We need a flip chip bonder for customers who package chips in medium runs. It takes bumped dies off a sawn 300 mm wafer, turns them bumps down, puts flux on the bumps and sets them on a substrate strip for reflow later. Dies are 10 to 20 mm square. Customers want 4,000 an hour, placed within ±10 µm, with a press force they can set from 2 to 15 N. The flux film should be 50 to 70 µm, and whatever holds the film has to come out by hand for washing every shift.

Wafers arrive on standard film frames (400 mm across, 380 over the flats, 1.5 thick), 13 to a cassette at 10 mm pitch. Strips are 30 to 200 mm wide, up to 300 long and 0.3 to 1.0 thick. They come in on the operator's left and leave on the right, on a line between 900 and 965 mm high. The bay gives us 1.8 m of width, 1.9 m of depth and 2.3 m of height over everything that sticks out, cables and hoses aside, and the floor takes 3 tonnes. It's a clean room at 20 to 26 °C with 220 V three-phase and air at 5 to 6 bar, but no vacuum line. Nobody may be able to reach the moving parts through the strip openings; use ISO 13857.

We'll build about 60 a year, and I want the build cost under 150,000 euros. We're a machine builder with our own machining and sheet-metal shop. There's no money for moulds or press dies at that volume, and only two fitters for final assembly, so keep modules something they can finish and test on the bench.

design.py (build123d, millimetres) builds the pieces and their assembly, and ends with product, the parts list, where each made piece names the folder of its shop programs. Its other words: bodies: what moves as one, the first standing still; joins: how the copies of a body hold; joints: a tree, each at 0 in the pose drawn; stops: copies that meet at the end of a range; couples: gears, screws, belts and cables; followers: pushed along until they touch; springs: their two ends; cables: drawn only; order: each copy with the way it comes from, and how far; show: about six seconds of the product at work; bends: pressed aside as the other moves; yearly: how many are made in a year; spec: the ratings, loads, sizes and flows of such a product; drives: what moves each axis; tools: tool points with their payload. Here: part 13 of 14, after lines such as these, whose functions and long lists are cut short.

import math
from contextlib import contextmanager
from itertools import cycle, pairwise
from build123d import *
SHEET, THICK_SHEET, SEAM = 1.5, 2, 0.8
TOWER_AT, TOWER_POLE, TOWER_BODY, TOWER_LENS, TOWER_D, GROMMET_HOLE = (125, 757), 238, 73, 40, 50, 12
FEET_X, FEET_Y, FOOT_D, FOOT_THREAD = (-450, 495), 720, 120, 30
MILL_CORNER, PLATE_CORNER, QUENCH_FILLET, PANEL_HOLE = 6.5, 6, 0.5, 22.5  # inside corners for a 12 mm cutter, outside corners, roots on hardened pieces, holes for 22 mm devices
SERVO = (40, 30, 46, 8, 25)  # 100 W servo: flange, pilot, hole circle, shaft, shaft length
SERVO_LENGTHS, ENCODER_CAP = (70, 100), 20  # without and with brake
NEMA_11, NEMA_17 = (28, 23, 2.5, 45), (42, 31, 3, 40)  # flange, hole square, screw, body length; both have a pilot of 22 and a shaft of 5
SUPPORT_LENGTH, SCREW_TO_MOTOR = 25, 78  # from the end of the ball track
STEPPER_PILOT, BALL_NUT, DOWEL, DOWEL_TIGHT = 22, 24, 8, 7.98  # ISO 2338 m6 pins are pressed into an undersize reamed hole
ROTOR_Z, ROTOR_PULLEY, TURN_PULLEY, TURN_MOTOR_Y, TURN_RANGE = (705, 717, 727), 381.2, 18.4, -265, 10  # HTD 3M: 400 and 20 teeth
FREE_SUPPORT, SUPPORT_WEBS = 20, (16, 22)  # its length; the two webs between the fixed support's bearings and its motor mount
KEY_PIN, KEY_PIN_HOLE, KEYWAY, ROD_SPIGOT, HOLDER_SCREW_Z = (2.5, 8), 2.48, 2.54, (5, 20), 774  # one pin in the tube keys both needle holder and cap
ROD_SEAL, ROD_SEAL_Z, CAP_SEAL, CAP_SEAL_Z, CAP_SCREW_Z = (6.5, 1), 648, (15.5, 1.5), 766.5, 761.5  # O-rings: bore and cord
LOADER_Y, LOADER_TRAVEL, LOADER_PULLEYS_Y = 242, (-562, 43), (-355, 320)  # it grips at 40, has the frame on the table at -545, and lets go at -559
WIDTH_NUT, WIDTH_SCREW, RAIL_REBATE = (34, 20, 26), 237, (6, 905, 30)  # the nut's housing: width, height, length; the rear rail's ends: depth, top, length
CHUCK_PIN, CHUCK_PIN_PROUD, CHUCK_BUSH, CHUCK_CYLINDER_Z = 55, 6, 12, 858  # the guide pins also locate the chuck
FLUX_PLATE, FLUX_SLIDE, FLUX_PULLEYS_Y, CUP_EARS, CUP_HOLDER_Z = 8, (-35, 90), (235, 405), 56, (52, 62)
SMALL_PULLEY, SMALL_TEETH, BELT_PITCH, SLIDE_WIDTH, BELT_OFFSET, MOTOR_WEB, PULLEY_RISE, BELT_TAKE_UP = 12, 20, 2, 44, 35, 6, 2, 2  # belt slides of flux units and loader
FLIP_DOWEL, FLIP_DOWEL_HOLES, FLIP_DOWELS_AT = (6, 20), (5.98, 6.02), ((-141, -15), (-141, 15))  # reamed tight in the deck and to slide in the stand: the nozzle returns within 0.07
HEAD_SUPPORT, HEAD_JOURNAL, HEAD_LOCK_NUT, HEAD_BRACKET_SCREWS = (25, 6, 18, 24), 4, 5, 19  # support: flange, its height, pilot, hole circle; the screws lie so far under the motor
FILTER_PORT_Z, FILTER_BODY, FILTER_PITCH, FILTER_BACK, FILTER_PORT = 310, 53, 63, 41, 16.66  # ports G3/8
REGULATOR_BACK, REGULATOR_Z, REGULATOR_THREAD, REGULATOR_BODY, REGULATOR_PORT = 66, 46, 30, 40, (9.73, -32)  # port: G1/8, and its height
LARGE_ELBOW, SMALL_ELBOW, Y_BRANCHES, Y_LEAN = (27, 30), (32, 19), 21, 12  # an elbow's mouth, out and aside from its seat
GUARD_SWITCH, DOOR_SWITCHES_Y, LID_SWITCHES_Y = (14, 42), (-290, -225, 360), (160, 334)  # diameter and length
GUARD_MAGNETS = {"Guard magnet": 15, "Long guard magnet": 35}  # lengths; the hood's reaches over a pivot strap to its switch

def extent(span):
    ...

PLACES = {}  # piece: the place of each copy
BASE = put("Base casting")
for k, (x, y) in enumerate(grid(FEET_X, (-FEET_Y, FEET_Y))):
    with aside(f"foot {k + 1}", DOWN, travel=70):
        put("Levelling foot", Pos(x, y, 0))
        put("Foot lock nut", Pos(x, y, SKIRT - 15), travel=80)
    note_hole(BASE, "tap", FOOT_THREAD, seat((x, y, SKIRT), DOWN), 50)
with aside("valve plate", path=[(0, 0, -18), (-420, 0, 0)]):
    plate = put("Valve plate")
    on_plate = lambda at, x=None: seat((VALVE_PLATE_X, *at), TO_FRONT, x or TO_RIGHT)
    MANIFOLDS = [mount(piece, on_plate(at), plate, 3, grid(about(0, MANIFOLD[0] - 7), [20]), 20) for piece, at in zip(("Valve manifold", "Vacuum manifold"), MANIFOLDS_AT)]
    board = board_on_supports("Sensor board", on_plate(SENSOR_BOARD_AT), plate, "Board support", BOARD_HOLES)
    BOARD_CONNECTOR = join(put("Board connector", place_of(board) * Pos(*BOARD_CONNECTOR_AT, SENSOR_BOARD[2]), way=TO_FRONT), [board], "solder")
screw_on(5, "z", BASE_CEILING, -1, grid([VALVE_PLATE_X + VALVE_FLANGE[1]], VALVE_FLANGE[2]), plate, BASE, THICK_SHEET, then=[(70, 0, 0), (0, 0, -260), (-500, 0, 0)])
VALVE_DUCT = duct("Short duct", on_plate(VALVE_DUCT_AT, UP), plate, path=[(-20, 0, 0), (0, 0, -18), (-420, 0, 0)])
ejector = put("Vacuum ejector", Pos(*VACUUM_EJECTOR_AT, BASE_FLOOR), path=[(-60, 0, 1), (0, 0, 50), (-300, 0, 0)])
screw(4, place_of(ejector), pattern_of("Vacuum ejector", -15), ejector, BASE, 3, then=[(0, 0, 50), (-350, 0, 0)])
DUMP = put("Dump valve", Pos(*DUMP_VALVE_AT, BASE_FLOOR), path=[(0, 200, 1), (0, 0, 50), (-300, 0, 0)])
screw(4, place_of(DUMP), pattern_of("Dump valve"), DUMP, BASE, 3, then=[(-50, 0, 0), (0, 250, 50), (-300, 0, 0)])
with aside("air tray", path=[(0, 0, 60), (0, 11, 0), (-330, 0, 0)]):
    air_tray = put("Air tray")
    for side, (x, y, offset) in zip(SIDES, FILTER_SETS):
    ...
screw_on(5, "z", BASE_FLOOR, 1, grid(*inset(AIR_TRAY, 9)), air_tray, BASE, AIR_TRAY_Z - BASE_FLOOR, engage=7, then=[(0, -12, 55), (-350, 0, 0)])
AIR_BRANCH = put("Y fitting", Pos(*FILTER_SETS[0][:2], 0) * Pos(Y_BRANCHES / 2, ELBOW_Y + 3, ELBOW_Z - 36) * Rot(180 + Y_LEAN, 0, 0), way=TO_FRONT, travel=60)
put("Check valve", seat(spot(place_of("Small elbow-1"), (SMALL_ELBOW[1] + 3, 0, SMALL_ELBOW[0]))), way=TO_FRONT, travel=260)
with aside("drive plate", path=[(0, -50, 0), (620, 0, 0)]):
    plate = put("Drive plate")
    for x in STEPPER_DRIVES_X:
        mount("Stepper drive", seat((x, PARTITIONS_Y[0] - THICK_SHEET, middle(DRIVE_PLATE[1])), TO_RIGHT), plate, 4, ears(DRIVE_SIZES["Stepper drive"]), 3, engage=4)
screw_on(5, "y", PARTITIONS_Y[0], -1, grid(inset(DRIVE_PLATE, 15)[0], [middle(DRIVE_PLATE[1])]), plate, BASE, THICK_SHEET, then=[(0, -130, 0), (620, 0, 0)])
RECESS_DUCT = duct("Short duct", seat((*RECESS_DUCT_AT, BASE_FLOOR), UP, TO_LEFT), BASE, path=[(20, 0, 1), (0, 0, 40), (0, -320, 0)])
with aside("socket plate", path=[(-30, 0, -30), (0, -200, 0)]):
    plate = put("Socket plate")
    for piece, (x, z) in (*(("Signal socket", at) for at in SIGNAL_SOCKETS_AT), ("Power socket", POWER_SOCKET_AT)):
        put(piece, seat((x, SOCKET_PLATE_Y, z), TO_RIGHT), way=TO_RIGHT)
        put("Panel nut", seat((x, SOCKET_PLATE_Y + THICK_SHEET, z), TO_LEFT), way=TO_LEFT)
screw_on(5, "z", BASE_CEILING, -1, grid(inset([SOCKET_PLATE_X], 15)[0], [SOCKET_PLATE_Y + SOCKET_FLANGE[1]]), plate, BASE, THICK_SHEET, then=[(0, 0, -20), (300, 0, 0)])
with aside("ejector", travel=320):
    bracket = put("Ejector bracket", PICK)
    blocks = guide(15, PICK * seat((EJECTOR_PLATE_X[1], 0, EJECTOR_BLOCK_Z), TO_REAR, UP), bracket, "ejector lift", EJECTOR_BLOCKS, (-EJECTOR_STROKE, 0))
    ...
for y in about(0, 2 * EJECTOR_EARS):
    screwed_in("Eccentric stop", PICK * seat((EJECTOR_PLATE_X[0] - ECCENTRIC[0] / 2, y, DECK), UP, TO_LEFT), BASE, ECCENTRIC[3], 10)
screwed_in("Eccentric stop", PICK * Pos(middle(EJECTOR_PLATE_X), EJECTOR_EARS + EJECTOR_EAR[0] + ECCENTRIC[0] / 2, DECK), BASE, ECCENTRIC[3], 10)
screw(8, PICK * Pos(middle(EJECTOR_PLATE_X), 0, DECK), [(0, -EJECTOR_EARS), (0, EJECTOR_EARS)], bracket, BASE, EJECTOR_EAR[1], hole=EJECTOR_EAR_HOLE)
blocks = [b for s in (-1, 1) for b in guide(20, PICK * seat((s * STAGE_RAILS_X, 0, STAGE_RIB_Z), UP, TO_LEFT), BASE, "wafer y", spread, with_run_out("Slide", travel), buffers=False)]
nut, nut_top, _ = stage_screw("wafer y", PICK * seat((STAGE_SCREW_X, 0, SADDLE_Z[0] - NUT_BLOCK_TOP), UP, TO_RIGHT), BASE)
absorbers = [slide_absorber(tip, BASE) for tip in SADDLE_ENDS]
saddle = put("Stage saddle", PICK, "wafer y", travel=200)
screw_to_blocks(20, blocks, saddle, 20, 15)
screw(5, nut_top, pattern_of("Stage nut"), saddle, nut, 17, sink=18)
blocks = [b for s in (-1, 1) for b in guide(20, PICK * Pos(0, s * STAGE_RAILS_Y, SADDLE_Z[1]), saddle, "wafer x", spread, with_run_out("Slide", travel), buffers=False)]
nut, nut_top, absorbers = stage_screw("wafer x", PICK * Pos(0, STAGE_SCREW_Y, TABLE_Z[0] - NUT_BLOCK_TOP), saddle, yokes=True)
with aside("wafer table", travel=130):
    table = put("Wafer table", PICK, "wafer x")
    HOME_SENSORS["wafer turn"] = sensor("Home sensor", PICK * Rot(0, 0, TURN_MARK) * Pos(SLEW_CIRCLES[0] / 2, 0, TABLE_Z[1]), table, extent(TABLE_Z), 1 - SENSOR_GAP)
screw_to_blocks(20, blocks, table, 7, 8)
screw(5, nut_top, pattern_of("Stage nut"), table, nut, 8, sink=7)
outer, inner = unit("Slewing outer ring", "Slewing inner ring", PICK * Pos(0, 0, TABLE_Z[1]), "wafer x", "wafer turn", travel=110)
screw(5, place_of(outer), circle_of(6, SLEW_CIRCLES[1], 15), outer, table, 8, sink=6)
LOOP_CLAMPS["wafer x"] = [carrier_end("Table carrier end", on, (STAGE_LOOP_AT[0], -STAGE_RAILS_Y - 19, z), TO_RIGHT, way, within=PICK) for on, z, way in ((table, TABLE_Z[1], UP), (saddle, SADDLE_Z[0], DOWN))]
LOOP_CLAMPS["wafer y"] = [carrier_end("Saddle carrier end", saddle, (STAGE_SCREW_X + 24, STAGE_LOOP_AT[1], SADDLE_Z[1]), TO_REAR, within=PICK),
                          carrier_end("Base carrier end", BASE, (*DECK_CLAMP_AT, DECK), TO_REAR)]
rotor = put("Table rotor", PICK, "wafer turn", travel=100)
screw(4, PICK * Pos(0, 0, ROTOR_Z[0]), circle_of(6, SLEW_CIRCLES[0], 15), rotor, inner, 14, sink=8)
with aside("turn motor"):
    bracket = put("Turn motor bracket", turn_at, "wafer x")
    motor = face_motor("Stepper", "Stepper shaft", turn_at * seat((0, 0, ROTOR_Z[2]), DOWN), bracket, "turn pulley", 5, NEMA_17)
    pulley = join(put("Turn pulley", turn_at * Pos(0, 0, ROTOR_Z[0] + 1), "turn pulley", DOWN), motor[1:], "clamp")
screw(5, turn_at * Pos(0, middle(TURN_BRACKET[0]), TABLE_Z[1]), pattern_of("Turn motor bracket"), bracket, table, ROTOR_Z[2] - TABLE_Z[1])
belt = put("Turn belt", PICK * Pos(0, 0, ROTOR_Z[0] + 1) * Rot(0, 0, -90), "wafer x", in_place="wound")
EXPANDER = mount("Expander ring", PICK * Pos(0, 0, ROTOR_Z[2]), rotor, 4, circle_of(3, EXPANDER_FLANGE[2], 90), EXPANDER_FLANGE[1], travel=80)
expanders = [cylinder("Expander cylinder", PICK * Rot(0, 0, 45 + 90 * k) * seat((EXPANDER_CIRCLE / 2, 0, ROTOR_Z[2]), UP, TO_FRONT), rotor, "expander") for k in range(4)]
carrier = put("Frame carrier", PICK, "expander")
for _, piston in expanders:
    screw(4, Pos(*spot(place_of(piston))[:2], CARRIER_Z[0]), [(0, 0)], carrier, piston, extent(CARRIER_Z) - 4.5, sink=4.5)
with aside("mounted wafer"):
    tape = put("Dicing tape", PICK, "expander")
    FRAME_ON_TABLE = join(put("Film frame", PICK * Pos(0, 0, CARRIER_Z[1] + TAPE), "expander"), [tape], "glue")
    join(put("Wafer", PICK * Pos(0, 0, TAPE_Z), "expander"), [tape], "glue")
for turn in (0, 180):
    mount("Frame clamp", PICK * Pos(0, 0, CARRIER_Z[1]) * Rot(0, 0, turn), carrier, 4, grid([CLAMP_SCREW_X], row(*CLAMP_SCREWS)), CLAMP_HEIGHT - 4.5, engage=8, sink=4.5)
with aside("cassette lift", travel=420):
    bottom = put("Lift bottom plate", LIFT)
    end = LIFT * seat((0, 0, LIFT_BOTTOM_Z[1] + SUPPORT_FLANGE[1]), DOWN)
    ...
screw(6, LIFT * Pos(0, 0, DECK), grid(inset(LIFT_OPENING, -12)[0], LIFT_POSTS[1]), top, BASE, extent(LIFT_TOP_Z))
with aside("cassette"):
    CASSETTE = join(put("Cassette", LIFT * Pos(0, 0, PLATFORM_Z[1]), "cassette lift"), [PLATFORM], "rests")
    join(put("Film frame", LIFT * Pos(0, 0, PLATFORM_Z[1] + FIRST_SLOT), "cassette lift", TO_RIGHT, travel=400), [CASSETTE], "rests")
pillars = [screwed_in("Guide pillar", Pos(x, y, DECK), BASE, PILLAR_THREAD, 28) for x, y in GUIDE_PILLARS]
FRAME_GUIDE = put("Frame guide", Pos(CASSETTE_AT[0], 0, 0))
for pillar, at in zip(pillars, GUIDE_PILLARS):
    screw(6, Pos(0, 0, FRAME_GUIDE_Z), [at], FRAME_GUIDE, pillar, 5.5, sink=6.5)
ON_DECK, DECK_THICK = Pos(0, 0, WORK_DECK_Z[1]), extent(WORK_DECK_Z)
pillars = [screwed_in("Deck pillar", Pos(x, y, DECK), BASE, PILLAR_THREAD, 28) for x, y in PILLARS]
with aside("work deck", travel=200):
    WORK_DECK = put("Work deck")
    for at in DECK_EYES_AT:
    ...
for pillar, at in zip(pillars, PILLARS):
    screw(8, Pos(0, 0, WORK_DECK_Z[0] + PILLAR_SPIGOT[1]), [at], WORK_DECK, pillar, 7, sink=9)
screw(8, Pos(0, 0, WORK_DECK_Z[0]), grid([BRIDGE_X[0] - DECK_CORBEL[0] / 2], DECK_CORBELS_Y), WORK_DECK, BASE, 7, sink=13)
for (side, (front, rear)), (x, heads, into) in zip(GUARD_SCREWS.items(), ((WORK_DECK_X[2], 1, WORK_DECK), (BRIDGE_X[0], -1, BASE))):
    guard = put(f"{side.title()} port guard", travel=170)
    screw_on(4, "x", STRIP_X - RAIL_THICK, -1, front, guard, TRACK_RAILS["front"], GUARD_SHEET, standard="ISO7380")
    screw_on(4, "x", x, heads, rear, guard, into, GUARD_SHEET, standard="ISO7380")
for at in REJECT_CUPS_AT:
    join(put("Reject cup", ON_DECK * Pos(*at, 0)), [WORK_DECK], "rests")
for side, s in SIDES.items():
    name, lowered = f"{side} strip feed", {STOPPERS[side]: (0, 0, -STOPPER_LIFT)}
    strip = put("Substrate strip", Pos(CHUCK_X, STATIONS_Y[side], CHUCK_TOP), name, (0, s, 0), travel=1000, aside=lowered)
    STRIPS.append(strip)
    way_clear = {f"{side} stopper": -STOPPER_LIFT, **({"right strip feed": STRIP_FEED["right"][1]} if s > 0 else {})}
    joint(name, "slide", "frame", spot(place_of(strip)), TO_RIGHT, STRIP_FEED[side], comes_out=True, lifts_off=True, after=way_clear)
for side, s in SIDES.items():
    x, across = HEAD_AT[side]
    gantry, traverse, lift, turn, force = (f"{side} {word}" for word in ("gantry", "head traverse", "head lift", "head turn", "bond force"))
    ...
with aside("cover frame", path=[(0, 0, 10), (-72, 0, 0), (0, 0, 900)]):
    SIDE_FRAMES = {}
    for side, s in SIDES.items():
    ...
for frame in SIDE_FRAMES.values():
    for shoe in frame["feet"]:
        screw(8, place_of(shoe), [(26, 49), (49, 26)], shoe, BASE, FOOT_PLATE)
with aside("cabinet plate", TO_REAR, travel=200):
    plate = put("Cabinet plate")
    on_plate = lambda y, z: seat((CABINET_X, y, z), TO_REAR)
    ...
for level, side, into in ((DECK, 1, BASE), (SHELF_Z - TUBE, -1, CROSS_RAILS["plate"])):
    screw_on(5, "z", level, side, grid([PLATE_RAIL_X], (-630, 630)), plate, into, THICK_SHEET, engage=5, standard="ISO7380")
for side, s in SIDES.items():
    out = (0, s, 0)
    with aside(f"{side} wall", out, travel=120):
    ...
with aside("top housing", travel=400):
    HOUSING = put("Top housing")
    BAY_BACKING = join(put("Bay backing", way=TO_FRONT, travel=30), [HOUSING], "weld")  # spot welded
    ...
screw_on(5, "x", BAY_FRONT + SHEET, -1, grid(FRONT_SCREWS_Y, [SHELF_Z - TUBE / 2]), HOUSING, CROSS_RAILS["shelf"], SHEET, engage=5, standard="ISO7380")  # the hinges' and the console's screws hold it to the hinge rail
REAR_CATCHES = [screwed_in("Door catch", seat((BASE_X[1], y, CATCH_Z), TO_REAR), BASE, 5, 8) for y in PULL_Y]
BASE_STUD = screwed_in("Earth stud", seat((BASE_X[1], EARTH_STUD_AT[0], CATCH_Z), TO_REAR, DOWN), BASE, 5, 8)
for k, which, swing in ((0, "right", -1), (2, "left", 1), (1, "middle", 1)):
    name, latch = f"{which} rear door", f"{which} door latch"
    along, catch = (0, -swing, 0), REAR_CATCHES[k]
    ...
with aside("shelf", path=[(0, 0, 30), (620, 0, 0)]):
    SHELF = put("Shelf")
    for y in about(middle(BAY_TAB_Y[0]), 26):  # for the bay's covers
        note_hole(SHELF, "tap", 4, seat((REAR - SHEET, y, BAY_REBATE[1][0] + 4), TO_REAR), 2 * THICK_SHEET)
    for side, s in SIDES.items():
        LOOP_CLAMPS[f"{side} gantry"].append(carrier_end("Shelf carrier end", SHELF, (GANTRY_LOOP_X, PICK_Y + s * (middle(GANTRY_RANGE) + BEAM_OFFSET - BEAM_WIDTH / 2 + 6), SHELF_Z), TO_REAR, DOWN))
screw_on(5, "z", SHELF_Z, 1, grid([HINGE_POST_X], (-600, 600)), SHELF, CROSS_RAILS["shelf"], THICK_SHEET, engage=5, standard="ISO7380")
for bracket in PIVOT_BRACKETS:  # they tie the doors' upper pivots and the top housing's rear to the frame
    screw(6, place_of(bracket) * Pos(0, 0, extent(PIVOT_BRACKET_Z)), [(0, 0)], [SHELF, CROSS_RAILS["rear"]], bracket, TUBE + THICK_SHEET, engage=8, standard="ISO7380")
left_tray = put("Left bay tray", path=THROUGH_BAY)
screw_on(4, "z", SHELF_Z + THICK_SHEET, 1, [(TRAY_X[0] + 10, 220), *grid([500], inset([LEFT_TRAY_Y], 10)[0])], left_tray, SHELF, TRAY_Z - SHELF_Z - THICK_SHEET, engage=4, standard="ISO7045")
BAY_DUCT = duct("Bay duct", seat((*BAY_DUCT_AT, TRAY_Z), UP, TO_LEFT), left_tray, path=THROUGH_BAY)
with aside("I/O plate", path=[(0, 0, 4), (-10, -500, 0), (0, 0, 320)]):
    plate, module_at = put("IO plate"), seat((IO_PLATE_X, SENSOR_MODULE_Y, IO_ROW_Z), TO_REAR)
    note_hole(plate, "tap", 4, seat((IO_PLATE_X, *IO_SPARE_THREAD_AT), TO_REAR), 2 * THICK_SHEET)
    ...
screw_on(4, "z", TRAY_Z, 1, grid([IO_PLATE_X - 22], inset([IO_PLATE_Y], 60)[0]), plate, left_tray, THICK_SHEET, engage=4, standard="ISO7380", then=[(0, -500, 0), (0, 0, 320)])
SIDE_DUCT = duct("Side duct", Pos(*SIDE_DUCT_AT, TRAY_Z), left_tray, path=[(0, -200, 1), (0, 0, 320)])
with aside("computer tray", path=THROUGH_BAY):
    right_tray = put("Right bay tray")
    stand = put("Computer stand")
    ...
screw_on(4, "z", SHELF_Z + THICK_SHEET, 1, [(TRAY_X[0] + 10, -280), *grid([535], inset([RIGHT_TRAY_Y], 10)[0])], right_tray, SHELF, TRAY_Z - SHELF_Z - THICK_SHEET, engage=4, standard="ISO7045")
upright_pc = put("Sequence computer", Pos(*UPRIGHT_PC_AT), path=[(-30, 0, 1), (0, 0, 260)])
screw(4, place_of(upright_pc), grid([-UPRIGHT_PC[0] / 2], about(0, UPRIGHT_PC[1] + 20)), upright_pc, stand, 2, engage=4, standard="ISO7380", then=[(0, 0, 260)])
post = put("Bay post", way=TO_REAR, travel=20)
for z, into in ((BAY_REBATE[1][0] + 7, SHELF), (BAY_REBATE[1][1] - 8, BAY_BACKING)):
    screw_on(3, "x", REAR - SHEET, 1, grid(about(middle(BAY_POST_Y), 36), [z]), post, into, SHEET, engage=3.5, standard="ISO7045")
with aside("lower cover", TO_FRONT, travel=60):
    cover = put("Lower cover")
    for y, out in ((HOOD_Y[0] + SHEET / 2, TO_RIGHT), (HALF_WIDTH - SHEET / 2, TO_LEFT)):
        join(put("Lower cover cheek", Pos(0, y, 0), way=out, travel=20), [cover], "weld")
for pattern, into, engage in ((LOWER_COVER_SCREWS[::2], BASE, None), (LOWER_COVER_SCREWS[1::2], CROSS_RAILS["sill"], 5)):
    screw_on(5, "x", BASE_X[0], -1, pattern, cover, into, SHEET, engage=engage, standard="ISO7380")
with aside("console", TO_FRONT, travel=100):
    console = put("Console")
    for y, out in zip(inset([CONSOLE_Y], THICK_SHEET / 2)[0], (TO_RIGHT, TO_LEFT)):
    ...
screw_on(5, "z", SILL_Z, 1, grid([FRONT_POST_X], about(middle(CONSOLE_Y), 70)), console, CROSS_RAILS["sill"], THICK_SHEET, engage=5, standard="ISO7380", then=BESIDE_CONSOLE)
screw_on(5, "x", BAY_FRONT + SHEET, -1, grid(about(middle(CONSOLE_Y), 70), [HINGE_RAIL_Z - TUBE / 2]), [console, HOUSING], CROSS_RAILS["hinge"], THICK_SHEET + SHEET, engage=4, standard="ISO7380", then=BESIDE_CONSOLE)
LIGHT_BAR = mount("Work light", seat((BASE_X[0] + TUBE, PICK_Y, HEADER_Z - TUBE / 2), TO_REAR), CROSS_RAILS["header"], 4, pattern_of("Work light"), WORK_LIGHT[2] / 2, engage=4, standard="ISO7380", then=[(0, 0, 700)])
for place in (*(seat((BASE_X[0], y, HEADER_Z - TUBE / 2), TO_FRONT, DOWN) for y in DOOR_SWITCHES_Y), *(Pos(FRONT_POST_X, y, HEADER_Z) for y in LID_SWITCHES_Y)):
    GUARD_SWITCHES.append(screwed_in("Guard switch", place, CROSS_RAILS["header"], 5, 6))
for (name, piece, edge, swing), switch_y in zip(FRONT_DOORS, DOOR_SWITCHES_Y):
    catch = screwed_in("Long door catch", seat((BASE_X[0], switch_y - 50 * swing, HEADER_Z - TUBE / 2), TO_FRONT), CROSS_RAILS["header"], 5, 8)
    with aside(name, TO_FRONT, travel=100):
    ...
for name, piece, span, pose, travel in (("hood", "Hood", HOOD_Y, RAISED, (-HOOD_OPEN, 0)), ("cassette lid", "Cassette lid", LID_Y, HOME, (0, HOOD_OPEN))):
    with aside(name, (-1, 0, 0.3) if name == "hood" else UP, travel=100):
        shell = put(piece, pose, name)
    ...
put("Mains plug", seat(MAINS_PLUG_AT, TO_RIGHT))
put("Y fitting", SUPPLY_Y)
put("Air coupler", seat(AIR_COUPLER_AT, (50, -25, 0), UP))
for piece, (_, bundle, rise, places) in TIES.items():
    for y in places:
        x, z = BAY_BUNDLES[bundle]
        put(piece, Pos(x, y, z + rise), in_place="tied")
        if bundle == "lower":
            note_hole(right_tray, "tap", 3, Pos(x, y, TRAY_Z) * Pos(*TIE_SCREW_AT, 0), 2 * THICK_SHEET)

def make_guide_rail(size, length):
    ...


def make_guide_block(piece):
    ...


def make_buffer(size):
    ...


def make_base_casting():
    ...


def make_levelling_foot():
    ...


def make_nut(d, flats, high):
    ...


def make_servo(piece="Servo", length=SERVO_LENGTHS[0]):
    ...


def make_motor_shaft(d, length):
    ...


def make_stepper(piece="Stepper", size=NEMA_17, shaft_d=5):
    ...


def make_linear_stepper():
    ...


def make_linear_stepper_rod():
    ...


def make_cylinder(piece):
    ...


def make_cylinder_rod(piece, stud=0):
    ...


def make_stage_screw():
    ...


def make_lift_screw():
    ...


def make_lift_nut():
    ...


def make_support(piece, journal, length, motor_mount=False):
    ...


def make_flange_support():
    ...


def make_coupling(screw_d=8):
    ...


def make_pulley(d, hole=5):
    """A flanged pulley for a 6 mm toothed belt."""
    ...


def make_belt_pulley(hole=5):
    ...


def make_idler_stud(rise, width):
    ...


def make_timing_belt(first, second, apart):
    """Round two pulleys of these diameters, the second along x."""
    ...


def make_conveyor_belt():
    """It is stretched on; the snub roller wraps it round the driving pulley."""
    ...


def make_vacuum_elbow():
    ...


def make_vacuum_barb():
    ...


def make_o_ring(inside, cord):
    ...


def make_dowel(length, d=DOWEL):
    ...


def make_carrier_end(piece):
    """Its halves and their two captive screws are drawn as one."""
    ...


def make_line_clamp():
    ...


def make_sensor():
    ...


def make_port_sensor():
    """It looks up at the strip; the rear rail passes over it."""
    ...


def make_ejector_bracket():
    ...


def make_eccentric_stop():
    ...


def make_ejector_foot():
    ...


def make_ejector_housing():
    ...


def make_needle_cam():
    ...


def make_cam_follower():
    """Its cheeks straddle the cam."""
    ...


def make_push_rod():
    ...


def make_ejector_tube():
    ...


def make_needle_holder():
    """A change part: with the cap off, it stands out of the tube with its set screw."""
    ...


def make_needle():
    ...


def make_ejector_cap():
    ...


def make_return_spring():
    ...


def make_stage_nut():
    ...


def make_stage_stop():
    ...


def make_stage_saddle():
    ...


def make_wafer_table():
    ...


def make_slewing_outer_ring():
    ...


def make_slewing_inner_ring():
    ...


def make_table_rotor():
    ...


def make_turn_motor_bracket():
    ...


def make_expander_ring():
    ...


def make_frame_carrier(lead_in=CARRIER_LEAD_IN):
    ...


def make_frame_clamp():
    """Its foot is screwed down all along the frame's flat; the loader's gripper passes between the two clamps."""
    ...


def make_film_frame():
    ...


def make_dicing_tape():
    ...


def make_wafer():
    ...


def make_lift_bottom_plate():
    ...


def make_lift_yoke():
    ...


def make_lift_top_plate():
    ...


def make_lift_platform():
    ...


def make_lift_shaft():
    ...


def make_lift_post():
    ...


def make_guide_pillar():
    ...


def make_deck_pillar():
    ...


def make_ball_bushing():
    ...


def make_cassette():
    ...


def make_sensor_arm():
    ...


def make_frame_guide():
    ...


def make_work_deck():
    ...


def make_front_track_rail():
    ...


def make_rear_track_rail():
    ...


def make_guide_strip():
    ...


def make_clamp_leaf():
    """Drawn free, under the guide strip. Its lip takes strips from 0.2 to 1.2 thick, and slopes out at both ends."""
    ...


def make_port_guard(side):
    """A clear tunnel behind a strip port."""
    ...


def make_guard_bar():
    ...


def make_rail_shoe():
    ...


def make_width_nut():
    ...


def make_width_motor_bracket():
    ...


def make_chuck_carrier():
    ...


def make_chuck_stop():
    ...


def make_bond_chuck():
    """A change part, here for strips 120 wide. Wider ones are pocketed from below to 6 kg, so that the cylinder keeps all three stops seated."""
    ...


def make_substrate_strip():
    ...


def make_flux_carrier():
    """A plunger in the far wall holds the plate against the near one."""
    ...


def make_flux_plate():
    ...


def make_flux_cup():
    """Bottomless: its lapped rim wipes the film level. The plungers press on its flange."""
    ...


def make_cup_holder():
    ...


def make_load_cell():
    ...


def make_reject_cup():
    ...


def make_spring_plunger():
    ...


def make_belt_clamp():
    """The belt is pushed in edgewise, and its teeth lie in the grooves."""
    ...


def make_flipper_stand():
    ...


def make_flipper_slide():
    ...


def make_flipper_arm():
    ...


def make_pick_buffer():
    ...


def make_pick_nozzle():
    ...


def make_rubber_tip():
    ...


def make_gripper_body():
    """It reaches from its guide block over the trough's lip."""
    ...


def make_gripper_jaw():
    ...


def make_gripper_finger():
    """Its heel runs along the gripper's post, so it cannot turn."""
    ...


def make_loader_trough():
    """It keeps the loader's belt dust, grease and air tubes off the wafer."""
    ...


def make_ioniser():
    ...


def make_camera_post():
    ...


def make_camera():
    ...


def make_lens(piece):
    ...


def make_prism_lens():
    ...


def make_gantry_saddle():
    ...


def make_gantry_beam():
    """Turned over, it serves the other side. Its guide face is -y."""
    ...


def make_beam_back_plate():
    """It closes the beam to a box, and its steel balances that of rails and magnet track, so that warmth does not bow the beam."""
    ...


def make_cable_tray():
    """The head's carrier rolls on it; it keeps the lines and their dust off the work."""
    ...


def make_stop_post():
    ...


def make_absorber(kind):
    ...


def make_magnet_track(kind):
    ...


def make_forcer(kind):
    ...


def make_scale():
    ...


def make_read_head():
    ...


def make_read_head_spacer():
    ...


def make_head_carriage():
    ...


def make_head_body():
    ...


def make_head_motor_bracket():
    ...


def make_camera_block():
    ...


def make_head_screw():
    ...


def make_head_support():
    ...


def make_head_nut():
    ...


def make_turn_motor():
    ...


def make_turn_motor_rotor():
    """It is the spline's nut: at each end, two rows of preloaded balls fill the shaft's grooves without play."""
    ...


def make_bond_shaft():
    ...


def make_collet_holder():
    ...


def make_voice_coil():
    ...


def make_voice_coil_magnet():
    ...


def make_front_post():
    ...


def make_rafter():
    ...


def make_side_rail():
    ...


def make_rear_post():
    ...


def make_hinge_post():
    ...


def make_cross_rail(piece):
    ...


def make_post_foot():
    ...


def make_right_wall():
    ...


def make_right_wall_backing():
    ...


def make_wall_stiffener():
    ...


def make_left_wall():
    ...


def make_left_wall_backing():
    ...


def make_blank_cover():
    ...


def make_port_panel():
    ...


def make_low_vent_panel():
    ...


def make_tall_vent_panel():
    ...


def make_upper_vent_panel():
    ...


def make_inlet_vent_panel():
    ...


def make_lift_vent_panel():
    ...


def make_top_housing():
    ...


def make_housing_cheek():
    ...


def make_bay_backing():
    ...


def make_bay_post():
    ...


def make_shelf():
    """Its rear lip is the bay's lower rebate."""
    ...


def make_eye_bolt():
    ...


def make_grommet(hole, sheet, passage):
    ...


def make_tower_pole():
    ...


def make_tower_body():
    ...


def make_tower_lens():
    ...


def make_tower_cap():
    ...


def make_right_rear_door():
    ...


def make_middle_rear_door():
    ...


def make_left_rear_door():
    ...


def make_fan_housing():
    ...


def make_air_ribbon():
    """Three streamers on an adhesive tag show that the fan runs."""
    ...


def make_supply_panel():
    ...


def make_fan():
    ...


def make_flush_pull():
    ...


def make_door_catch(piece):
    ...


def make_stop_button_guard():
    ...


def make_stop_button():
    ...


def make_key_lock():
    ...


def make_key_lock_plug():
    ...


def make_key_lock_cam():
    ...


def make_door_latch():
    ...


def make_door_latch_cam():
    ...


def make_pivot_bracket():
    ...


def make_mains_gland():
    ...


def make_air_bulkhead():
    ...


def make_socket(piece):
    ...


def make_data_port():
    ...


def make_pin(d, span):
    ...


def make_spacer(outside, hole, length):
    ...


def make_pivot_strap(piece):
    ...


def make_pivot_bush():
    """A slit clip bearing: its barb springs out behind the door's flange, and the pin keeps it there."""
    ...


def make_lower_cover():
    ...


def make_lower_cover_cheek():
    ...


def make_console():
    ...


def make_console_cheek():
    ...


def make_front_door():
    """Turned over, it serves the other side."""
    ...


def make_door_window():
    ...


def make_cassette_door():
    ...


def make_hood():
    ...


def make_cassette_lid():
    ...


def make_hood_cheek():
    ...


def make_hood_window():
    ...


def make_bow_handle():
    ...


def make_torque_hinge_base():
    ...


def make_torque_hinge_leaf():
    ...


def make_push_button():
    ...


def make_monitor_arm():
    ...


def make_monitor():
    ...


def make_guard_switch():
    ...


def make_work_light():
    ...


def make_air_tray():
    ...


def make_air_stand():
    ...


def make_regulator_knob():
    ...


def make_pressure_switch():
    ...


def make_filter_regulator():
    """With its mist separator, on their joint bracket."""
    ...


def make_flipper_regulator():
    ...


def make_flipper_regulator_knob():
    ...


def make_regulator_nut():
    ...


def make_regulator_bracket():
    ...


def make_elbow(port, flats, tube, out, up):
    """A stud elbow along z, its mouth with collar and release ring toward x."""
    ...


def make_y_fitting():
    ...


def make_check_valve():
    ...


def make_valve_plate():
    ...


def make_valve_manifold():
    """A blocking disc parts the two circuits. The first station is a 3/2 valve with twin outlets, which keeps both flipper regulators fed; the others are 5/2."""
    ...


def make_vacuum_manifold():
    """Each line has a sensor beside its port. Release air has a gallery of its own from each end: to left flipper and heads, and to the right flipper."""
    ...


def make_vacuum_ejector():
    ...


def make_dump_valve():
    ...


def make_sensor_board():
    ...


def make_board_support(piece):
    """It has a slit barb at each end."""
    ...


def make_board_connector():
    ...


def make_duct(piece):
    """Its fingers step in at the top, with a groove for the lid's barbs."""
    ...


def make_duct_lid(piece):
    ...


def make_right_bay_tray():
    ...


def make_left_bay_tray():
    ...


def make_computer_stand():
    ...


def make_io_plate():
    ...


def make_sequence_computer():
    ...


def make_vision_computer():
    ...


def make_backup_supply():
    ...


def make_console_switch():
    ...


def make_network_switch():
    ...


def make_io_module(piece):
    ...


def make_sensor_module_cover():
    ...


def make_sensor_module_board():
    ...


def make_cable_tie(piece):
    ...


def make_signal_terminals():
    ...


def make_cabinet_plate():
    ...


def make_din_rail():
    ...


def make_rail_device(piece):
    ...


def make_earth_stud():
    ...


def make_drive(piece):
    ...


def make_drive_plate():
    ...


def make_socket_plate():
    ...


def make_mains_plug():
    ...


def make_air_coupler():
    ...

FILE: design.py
# ================================================================ ASSEMBLY
def copies(piece, shape):
    return [place * shape for place in PLACES[piece]]


if __name__ == "__main__":
    assembly = Compound(children=[
        *copies("Base casting", make_base_casting()),  # Base casting
        *copies("Levelling foot", make_levelling_foot()),  # Levelling foot
        *copies("Foot lock nut", make_nut(FOOT_THREAD, 46, 15)),  # Foot lock nut
        *copies("Valve plate", make_valve_plate()),  # Valve plate
        *copies("Valve manifold", make_valve_manifold()),  # Valve manifold
        *copies("Vacuum manifold", make_vacuum_manifold()),  # Vacuum manifold
        *copies("Short duct", make_duct("Short duct")),  # Short duct
        *copies("Short duct lid", make_duct_lid("Short duct")),  # Short duct lid
        *copies("Board support", make_board_support("Board support")),  # Board support
        *copies("Tall board support", make_board_support("Tall board support")),  # Tall board support
        *copies("Sensor board", make_sensor_board()),  # Sensor board
        *copies("Board connector", make_board_connector()),  # Board connector
        *copies("Vacuum ejector", make_vacuum_ejector()),  # Vacuum ejector
        *copies("Dump valve", make_dump_valve()),  # Dump valve
        *copies("Air tray", make_air_tray()),  # Air tray
        *copies("Air stand", make_air_stand()),  # Air stand
        *copies("Flipper regulator", make_flipper_regulator()),  # Flipper regulator
        *copies("Flipper regulator knob", make_flipper_regulator_knob()),  # Flipper regulator knob
        *copies("Regulator bracket", make_regulator_bracket()),  # Regulator bracket
        *copies("Small elbow", make_elbow(REGULATOR_PORT[0], 13, 6, *SMALL_ELBOW)),  # Small elbow
        *copies("Regulator nut", make_regulator_nut()),  # Regulator nut
        *copies("Filter regulator", make_filter_regulator()),  # Filter regulator
        *copies("Regulator knob", make_regulator_knob()),  # Regulator knob
        *copies("Pressure switch", make_pressure_switch()),  # Pressure switch
        *copies("Elbow fitting", make_elbow(FILTER_PORT, 19, 12, *LARGE_ELBOW)),  # Elbow fitting
        *copies("Drive plate", make_drive_plate()),  # Drive plate
        *copies("Stepper drive", make_drive("Stepper drive")),  # Stepper drive
        *copies("Socket plate", make_socket_plate()),  # Socket plate
        *copies("Signal socket", make_socket("Signal socket")),  # Signal socket
        *copies("Panel nut", make_nut(22, 27, 5)),  # Panel nut
        *copies("Power socket", make_socket("Power socket")),  # Power socket
        *copies("Ejector bracket", make_ejector_bracket()),  # Ejector bracket
        *copies("Guide block 15", make_guide_block("Guide block 15")),  # Guide block 15
        *copies("Buffer 15", make_buffer(15)),  # Buffer 15
        *copies("Ejector foot", make_ejector_foot()),  # Ejector foot
        *copies("Ejector cylinder", make_cylinder("Ejector cylinder")),  # Ejector cylinder
        *copies("Ejector cylinder rod", make_cylinder_rod("Ejector cylinder", 8)),  # Ejector cylinder rod
        *copies("Ejector housing", make_ejector_housing()),  # Ejector housing
        *copies("Servo", make_servo()),  # Servo
        *copies("Servo shaft", make_motor_shaft(*SERVO[3:])),  # Servo shaft
        *copies("Needle cam", make_needle_cam()),  # Needle cam
        *copies("Set screw", make_pin(3, (-4, 0))),  # Set screw
        *copies("Push rod", make_push_rod()),  # Push rod
        *copies("Return spring", make_return_spring()),  # Return spring
        *copies("Ejector tube", make_ejector_tube()),  # Ejector tube
        *copies("Needle holder", make_needle_holder()),  # Needle holder
        *copies("Key pin", make_dowel(KEY_PIN[1], KEY_PIN[0])),  # Key pin
        *copies("Needle", make_needle()),  # Needle
        *copies("Ejector cap", make_ejector_cap()),  # Ejector cap
        *copies("Cam follower", make_cam_follower()),  # Cam follower
        *copies("Rod seal", make_o_ring(*ROD_SEAL)),  # Rod seal
        *copies("Cap seal", make_o_ring(*CAP_SEAL)),  # Cap seal
        *copies("Vacuum elbow", make_vacuum_elbow()),  # Vacuum elbow
        *copies("Vacuum barb", make_vacuum_barb()),  # Vacuum barb
        *copies("Home sensor", make_sensor()),  # Home sensor
        *copies("Strip sensor", make_sensor()),  # Strip sensor
        *copies("Port sensor", make_port_sensor()),  # Port sensor
        *copies("Guide block 20", make_guide_block("Guide block 20")),  # Guide block 20
        *copies("Eccentric stop", make_eccentric_stop()),  # Eccentric stop
        *copies("Frame emitter", make_sensor()),  # Frame emitter
        *copies("Frame receiver", make_sensor()),  # Frame receiver
        *copies("Slide absorber", make_absorber("Slide")),  # Slide absorber
        *copies("Stage stop", make_stage_stop()),  # Stage stop
        *copies("Stage screw", make_stage_screw()),  # Stage screw
        *copies("Stage nut", make_stage_nut()),  # Stage nut
        *copies("Fixed support", make_support("Fixed support", 10, SUPPORT_LENGTH, motor_mount=True)),  # Fixed support
        *copies("Free support", make_support("Free support", 8, FREE_SUPPORT)),  # Free support
        *copies("Screw lock nut", make_nut(10, 16, 8)),  # Screw lock nut
        *copies("Coupling", make_coupling()),  # Coupling
        *copies("Stage saddle", make_stage_saddle()),  # Stage saddle
        *copies("Wafer table", make_wafer_table()),  # Wafer table
        *copies("Slewing outer ring", make_slewing_outer_ring()),  # Slewing outer ring
        *copies("Slewing inner ring", make_slewing_inner_ring()),  # Slewing inner ring
        *copies("Table rotor", make_table_rotor()),  # Table rotor
        *copies("Turn motor bracket", make_turn_motor_bracket()),  # Turn motor bracket
        *copies("Stepper", make_stepper()),  # Stepper
        *copies("Stepper shaft", make_motor_shaft(5, 20)),  # Stepper shaft
        *copies("Turn pulley", make_pulley(TURN_PULLEY)),  # Turn pulley
        *copies("Turn belt", make_timing_belt(ROTOR_PULLEY, TURN_PULLEY, -TURN_MOTOR_Y)),  # Turn belt
        *copies("Expander ring", make_expander_ring()),  # Expander ring
        *copies("Expander cylinder", make_cylinder("Expander cylinder")),  # Expander cylinder
        *copies("Expander cylinder rod", make_cylinder_rod("Expander cylinder")),  # Expander cylinder rod
        *copies("Frame carrier", make_frame_carrier()),  # Frame carrier
        *copies("Dicing tape", make_dicing_tape()),  # Dicing tape
        *copies("Film frame", make_film_frame()),  # Film frame
        *copies("Wafer", make_wafer()),  # Wafer
        *copies("Frame clamp", make_frame_clamp()),  # Frame clamp
        *copies("Lift bottom plate", make_lift_bottom_plate()),  # Lift bottom plate
        *copies("Flange support", make_flange_support()),  # Flange support
        *copies("Buffer 40", make_buffer(40)),  # Buffer 40
        *copies("Lift yoke", make_lift_yoke()),  # Lift yoke
        *copies("Lift screw", make_lift_screw()),  # Lift screw
        *copies("Lift nut", make_lift_nut()),  # Lift nut
        *copies("Lift shaft", make_lift_shaft()),  # Lift shaft
        *copies("Braked servo", make_servo("Braked servo", SERVO_LENGTHS[1])),  # Braked servo
        *copies("Braked servo shaft", make_motor_shaft(*SERVO[3:])),  # Braked servo shaft
        *copies("Lift post", make_lift_post()),  # Lift post
        *copies("Lift top plate", make_lift_top_plate()),  # Lift top plate
        *copies("Ball bushing", make_ball_bushing()),  # Ball bushing
        *copies("Lift platform", make_lift_platform()),  # Lift platform
        *copies("Cassette pin", make_dowel(14)),  # Cassette pin
        *copies("Cassette", make_cassette()),  # Cassette
        *copies("Guide pillar", make_guide_pillar()),  # Guide pillar
        *copies("Frame guide", make_frame_guide()),  # Frame guide
        *copies("Sensor arm", make_sensor_arm()),  # Sensor arm
        *copies("Deck pillar", make_deck_pillar()),  # Deck pillar
        *copies("Work deck", make_work_deck()),  # Work deck
        *copies("Guide block 12", make_guide_block("Guide block 12")),  # Guide block 12
        *copies("Short guide block 12", make_guide_block("Short guide block 12")),  # Short guide block 12
        *copies("Buffer 12", make_buffer(12)),  # Buffer 12
        *copies("Rail shoe", make_rail_shoe()),  # Rail shoe
        *copies("Rear track rail", make_rear_track_rail()),  # Rear track rail
        *copies("Small stepper", make_stepper("Small stepper", NEMA_11)),  # Small stepper
        *copies("Small stepper shaft", make_motor_shaft(5, 18)),  # Small stepper shaft
        *copies("Belt pulley", make_belt_pulley()),  # Belt pulley
        *copies("Belt idler stud", make_idler_stud(0.3, 7.5)),  # Belt idler stud
        *copies("Belt idler", make_belt_pulley(5.06)),  # Belt idler
        *copies("Conveyor belt", make_conveyor_belt()),  # Conveyor belt
        *copies("Guide strip", make_guide_strip()),  # Guide strip
        *copies("Clamp leaf", make_clamp_leaf()),  # Clamp leaf
        *copies("Left port guard", make_port_guard("left")),  # Left port guard
        *copies("Right port guard", make_port_guard("right")),  # Right port guard
        *copies("Guard bar", make_guard_bar()),  # Guard bar
        *copies("Front track rail", make_front_track_rail()),  # Front track rail
        *copies("Width nut", make_width_nut()),  # Width nut
        *copies("Width motor bracket", make_width_motor_bracket()),  # Width motor bracket
        *copies("Width stepper", make_stepper("Width stepper", NEMA_11, 6)),  # Width stepper
        *copies("Width screw", make_motor_shaft(6, WIDTH_SCREW)),  # Width screw
        *copies("Guide bush", make_spacer(CHUCK_BUSH + 0.04, DOWEL + 0.04, DECK_THICK)),  # Guide bush
        *copies("Chuck cylinder", make_cylinder("Chuck cylinder")),  # Chuck cylinder
        *copies("Chuck cylinder rod", make_cylinder_rod("Chuck cylinder")),  # Chuck cylinder rod
        *copies("Chuck carrier", make_chuck_carrier()),  # Chuck carrier
        *copies("Guide pin", make_dowel(CHUCK_PIN)),  # Guide pin
        *copies("Chuck stop", make_chuck_stop()),  # Chuck stop
        *copies("Bond chuck", make_bond_chuck()),  # Bond chuck
        *copies("Stopper cylinder", make_cylinder("Stopper cylinder")),  # Stopper cylinder
        *copies("Stopper cylinder rod", make_cylinder_rod("Stopper cylinder")),  # Stopper cylinder rod
        *copies("Flux carrier", make_flux_carrier()),  # Flux carrier
        *copies("Small pulley", make_pulley(SMALL_PULLEY)),  # Small pulley
        *copies("Small idler stud", make_idler_stud(PULLEY_RISE, 10)),  # Small idler stud
        *copies("Small idler", make_pulley(SMALL_PULLEY, 5.06)),  # Small idler
        *copies("Flux belt", make_timing_belt(SMALL_PULLEY, SMALL_PULLEY, extent(FLUX_PULLEYS_Y))),  # Flux belt
        *copies("Belt clamp", make_belt_clamp()),  # Belt clamp
        *copies("Flux plate", make_flux_plate()),  # Flux plate
        *copies("Flux cup", make_flux_cup()),  # Flux cup
        *copies("Cup holder", make_cup_holder()),  # Cup holder
        *copies("Spring plunger", make_spring_plunger()),  # Spring plunger
        *copies("Load cell", make_load_cell()),  # Load cell
        *copies("Reject cup", make_reject_cup()),  # Reject cup
        *copies("Camera", make_camera()),  # Camera
        *copies("Prism lens", make_prism_lens()),  # Prism lens
        *copies("Flipper stand", make_flipper_stand()),  # Flipper stand
        *copies("Flipper dowel", make_dowel(FLIP_DOWEL[1], FLIP_DOWEL[0])),  # Flipper dowel
        *copies("Flipper slide", make_flipper_slide()),  # Flipper slide
        *copies("Flipper arm", make_flipper_arm()),  # Flipper arm
        *copies("Pick buffer", make_pick_buffer()),  # Pick buffer
        *copies("Pick nozzle", make_pick_nozzle()),  # Pick nozzle
        *copies("Rubber tip", make_rubber_tip()),  # Rubber tip
        *copies("Linear stepper", make_linear_stepper()),  # Linear stepper
        *copies("Linear stepper rod", make_linear_stepper_rod()),  # Linear stepper rod
        *copies("Camera post", make_camera_post()),  # Camera post
        *copies("Wafer lens", make_lens("Wafer lens")),  # Wafer lens
        *copies("Head lens", make_lens("Head lens")),  # Head lens
        *copies("Gripper body", make_gripper_body()),  # Gripper body
        *copies("Jaw cylinder", make_cylinder("Jaw cylinder")),  # Jaw cylinder
        *copies("Jaw cylinder rod", make_cylinder_rod("Jaw cylinder")),  # Jaw cylinder rod
        *copies("Gripper finger", make_gripper_finger()),  # Gripper finger
        *copies("Gripper jaw", make_gripper_jaw()),  # Gripper jaw
        *copies("Loader trough", make_loader_trough()),  # Loader trough
        *copies("Ioniser", make_ioniser()),  # Ioniser
        *copies("Loader belt", make_timing_belt(SMALL_PULLEY, SMALL_PULLEY, extent(LOADER_PULLEYS_Y))),  # Loader belt
        *copies("Substrate strip", make_substrate_strip()),  # Substrate strip
        *copies("Gantry magnet track", make_magnet_track("Gantry")),  # Gantry magnet track
        *copies("Gantry forcer", make_forcer("Gantry")),  # Gantry forcer
        *copies("Scale", make_scale()),  # Scale
        *copies("Gantry saddle", make_gantry_saddle()),  # Gantry saddle
        *copies("Read head", make_read_head()),  # Read head
        *copies("Read head spacer", make_read_head_spacer()),  # Read head spacer
        *copies("Gantry beam", make_gantry_beam()),  # Gantry beam
        *copies("Beam back plate", make_beam_back_plate()),  # Beam back plate
        *copies("Cable tray", make_cable_tray()),  # Cable tray
        *copies("Gantry absorber", make_absorber("Gantry")),  # Gantry absorber
        *copies("Stop post", make_stop_post()),  # Stop post
        *copies("Beam magnet track", make_magnet_track("Beam")),  # Beam magnet track
        *copies("Beam forcer", make_forcer("Beam")),  # Beam forcer
        *copies("Head carriage", make_head_carriage()),  # Head carriage
        *copies("Head body", make_head_body()),  # Head body
        *copies("Turn motor", make_turn_motor()),  # Turn motor
        *copies("Turn motor rotor", make_turn_motor_rotor()),  # Turn motor rotor
        *copies("Bond shaft", make_bond_shaft()),  # Bond shaft
        *copies("Voice coil", make_voice_coil()),  # Voice coil
        *copies("Voice coil magnet", make_voice_coil_magnet()),  # Voice coil magnet
        *copies("Collet holder", make_collet_holder()),  # Collet holder
        *copies("Head screw", make_head_screw()),  # Head screw
        *copies("Head nut", make_head_nut()),  # Head nut
        *copies("Head coupling", make_coupling(HEAD_JOURNAL)),  # Head coupling
        *copies("Head support", make_head_support()),  # Head support
        *copies("Head lock nut", make_nut(HEAD_JOURNAL, 10, HEAD_LOCK_NUT)),  # Head lock nut
        *copies("Head motor bracket", make_head_motor_bracket()),  # Head motor bracket
        *copies("Camera block", make_camera_block()),  # Camera block
        *copies("Rear post", make_rear_post()),  # Rear post
        *copies("Side rail", make_side_rail()),  # Side rail
        *copies("Rafter", make_rafter()),  # Rafter

        *copies("Front post", make_front_post()),  # Front post
        *copies("Hinge post", make_hinge_post()),  # Hinge post
        *copies("Post foot", make_post_foot()),  # Post foot
        *copies("Rear cross rail", make_cross_rail("Rear cross rail")),  # Rear cross rail
        *copies("Plate cross rail", make_cross_rail("Plate cross rail")),  # Plate cross rail
        *copies("Shelf cross rail", make_cross_rail("Shelf cross rail")),  # Shelf cross rail
        *copies("Hinge cross rail", make_cross_rail("Hinge cross rail")),  # Hinge cross rail
        *copies("Header cross rail", make_cross_rail("Header cross rail")),  # Header cross rail
        *copies("Sill cross rail", make_cross_rail("Sill cross rail")),  # Sill cross rail
        *copies("Cabinet plate", make_cabinet_plate()),  # Cabinet plate
        *copies("Cabinet duct", make_duct("Cabinet duct")),  # Cabinet duct
        *copies("Cabinet duct lid", make_duct_lid("Cabinet duct")),  # Cabinet duct lid
        *copies("Servo drive", make_drive("Servo drive")),  # Servo drive
        *copies("DIN rail", make_din_rail()),  # DIN rail
        *copies("Earth stud", make_earth_stud()),  # Earth stud
        *copies("Mains terminals", make_rail_device("Mains terminals")),  # Mains terminals
        *copies("Main breaker", make_rail_device("Main breaker")),  # Main breaker
        *copies("Mains filter", make_rail_device("Mains filter")),  # Mains filter
        *copies("Branch breakers", make_rail_device("Branch breakers")),  # Branch breakers
        *copies("Contactor", make_rail_device("Contactor")),  # Contactor
        *copies("Earth terminals", make_rail_device("Earth terminals")),  # Earth terminals
        *copies("Drive breakers", make_rail_device("Drive breakers")),  # Drive breakers
        *copies("Safety controller", make_rail_device("Safety controller")),  # Safety controller
        *copies("Power supply", make_rail_device("Power supply")),  # Power supply
        *copies("Circuit protector", make_rail_device("Circuit protector")),  # Circuit protector
        *copies("Head drive", make_rail_device("Head drive")),  # Head drive
        *copies("Terminal strip", make_rail_device("Terminal strip")),  # Terminal strip
        *copies("Left wall", make_left_wall()),  # Left wall
        *copies("Left wall backing", make_left_wall_backing()),  # Left wall backing
        *copies("Upper vent panel", make_upper_vent_panel()),  # Upper vent panel
        *copies("Inlet vent panel", make_inlet_vent_panel()),  # Inlet vent panel
        *copies("Lift vent panel", make_lift_vent_panel()),  # Lift vent panel
        *copies("Right wall", make_right_wall()),  # Right wall
        *copies("Right wall backing", make_right_wall_backing()),  # Right wall backing
        *copies("Wall stiffener", make_wall_stiffener()),  # Wall stiffener
        *copies("Blank cover", make_blank_cover()),  # Blank cover
        *copies("Port panel", make_port_panel()),  # Port panel
        *copies("Low vent panel", make_low_vent_panel()),  # Low vent panel
        *copies("Tall vent panel", make_tall_vent_panel()),  # Tall vent panel
        *copies("Top housing", make_top_housing()),  # Top housing
        *copies("Bay backing", make_bay_backing()),  # Bay backing
        *copies("Housing cheek", make_housing_cheek()),  # Housing cheek
        *copies("Eye bolt", make_eye_bolt()),  # Eye bolt
        *copies("Eye bolt nut", make_nut(8, 13, 6.8)),  # Eye bolt nut
        *copies("Grommet", make_grommet(GROMMET_HOLE, SHEET, 6)),  # Grommet
        *copies("Console grommet", make_grommet(PANEL_HOLE, THICK_SHEET, 14)),  # Console grommet
        *copies("Tower lens green", make_tower_lens()),  # Tower lens green
        *copies("Tower lens amber", make_tower_lens()),  # Tower lens amber
        *copies("Tower lens red", make_tower_lens()),  # Tower lens red
        *copies("Tower pole", make_tower_pole()),  # Tower pole
        *copies("Tower body", make_tower_body()),  # Tower body
        *copies("Tower cap", make_tower_cap()),  # Tower cap
        *copies("Shelf", make_shelf()),  # Shelf
        *copies("Left bay tray", make_left_bay_tray()),  # Left bay tray
        *copies("Bay duct", make_duct("Bay duct")),  # Bay duct
        *copies("Bay duct lid", make_duct_lid("Bay duct")),  # Bay duct lid
        *copies("Side duct", make_duct("Side duct")),  # Side duct
        *copies("Side duct lid", make_duct_lid("Side duct")),  # Side duct lid
        *copies("IO plate", make_io_plate()),  # IO plate
        *copies("Sensor module board", make_sensor_module_board()),  # Sensor module board
        *copies("Sensor module cover", make_sensor_module_cover()),  # Sensor module cover
        *copies("Analogue input module", make_io_module("Analogue input module")),  # Analogue input module
        *copies("Analogue output module", make_io_module("Analogue output module")),  # Analogue output module
        *copies("Network hub", make_io_module("Network hub")),  # Network hub
        *copies("Digital module", make_io_module("Digital module")),  # Digital module
        *copies("Signal terminals", make_signal_terminals()),  # Signal terminals
        *copies("Wide cable tie", make_cable_tie("Wide cable tie")),  # Wide cable tie
        *copies("Cable tie", make_cable_tie("Cable tie")),  # Cable tie
        *copies("White cable tie", make_cable_tie("White cable tie")),  # White cable tie
        *copies("Right bay tray", make_right_bay_tray()),  # Right bay tray
        *copies("Computer stand", make_computer_stand()),  # Computer stand
        *copies("Vision computer", make_vision_computer()),  # Vision computer
        *copies("Network switch", make_network_switch()),  # Network switch
        *copies("Backup supply", make_backup_supply()),  # Backup supply
        *copies("Console switch", make_console_switch()),  # Console switch
        *copies("Sequence computer", make_sequence_computer()),  # Sequence computer
        *copies("Bay post", make_bay_post()),  # Bay post
        *copies("Right rear door", make_right_rear_door()),  # Right rear door
        *copies("Fan housing", make_fan_housing()),  # Fan housing
        *copies("Fan", make_fan()),  # Fan
        *copies("Air ribbon", make_air_ribbon()),  # Air ribbon
        *copies("Flush pull", make_flush_pull()),  # Flush pull
        *copies("Pivot strap", make_pivot_strap("Pivot strap")),  # Pivot strap
        *copies("Heavy pivot strap", make_pivot_strap("Heavy pivot strap")),  # Heavy pivot strap
        *copies("Pivot bush", make_pivot_bush()),  # Pivot bush
        *copies("Middle rear door", make_middle_rear_door()),  # Middle rear door
        *copies("Left rear door", make_left_rear_door()),  # Left rear door
        *copies("Stop button guard", make_stop_button_guard()),  # Stop button guard
        *copies("Stop button", make_stop_button()),  # Stop button
        *copies("Key lock", make_key_lock()),  # Key lock
        *copies("Key lock plug", make_key_lock_plug()),  # Key lock plug
        *copies("Key lock cam", make_key_lock_cam()),  # Key lock cam
        *copies("Door latch", make_door_latch()),  # Door latch
        *copies("Door latch cam", make_door_latch_cam()),  # Door latch cam
        *copies("Pivot bracket", make_pivot_bracket()),  # Pivot bracket
        *copies("Supply panel", make_supply_panel()),  # Supply panel
        *copies("Mains gland", make_mains_gland()),  # Mains gland
        *copies("Gland nut", make_nut(32, 40, 6)),  # Gland nut
        *copies("Air bulkhead", make_air_bulkhead()),  # Air bulkhead
        *copies("Line socket", make_socket("Line socket")),  # Line socket
        *copies("Data port", make_data_port()),  # Data port
        *copies("Lower cover", make_lower_cover()),  # Lower cover
        *copies("Lower cover cheek", make_lower_cover_cheek()),  # Lower cover cheek
        *copies("Console", make_console()),  # Console
        *copies("Console cheek", make_console_cheek()),  # Console cheek
        *copies("Push button", make_push_button()),  # Push button
        *copies("Monitor arm", make_monitor_arm()),  # Monitor arm
        *copies("Monitor", make_monitor()),  # Monitor
        *copies("Front door", make_front_door()),  # Front door
        *copies("Door window", make_door_window()),  # Door window
        *copies("Cassette door", make_cassette_door()),  # Cassette door
        *copies("Long pivot strap", make_pivot_strap("Long pivot strap")),  # Long pivot strap
        *copies("Hood", make_hood()),  # Hood
        *copies("Hood cheek", make_hood_cheek()),  # Hood cheek
        *copies("Hood window", make_hood_window()),  # Hood window
        *copies("Bow handle", make_bow_handle()),  # Bow handle
        *copies("Torque hinge base", make_torque_hinge_base()),  # Torque hinge base
        *copies("Torque hinge leaf", make_torque_hinge_leaf()),  # Torque hinge leaf
        *copies("Cassette lid", make_cassette_lid()),  # Cassette lid
        *copies("Mains plug", make_mains_plug()),  # Mains plug
        *copies("Y fitting", make_y_fitting()),  # Y fitting
        *copies("Air coupler", make_air_coupler()),  # Air coupler
        *copies("Check valve", make_check_valve()),  # Check valve
        *copies("Guard switch", make_guard_switch()),  # Guard switch
        *copies("Work light", make_work_light()),  # Work light
        *copies("Guard magnet", make_pin(GUARD_SWITCH[0], (0, GUARD_MAGNETS["Guard magnet"]))),  # Guard magnet
        *copies("Long guard magnet", make_pin(GUARD_SWITCH[0], (0, GUARD_MAGNETS["Long guard magnet"]))),  # Long guard magnet
        *copies("Door catch", make_door_catch("Door catch")),  # Door catch
        *copies("Long door catch", make_door_catch("Long door catch")),  # Long door catch
        *copies("Short line clamp", make_line_clamp()),  # Short line clamp
        *copies("Head carrier end", make_carrier_end("Head carrier end")),  # Head carrier end
        *copies("Tray carrier end", make_carrier_end("Tray carrier end")),  # Tray carrier end
        *copies("Beam carrier end", make_carrier_end("Beam carrier end")),  # Beam carrier end
        *copies("Shelf carrier end", make_carrier_end("Shelf carrier end")),  # Shelf carrier end
        *copies("Table carrier end", make_carrier_end("Table carrier end")),  # Table carrier end
        *copies("Saddle carrier end", make_carrier_end("Saddle carrier end")),  # Saddle carrier end
        *copies("Base carrier end", make_carrier_end("Base carrier end")),  # Base carrier end
        *copies("Guide rail 12x45", make_guide_rail(12, 45)),  # Guide rail 12x45
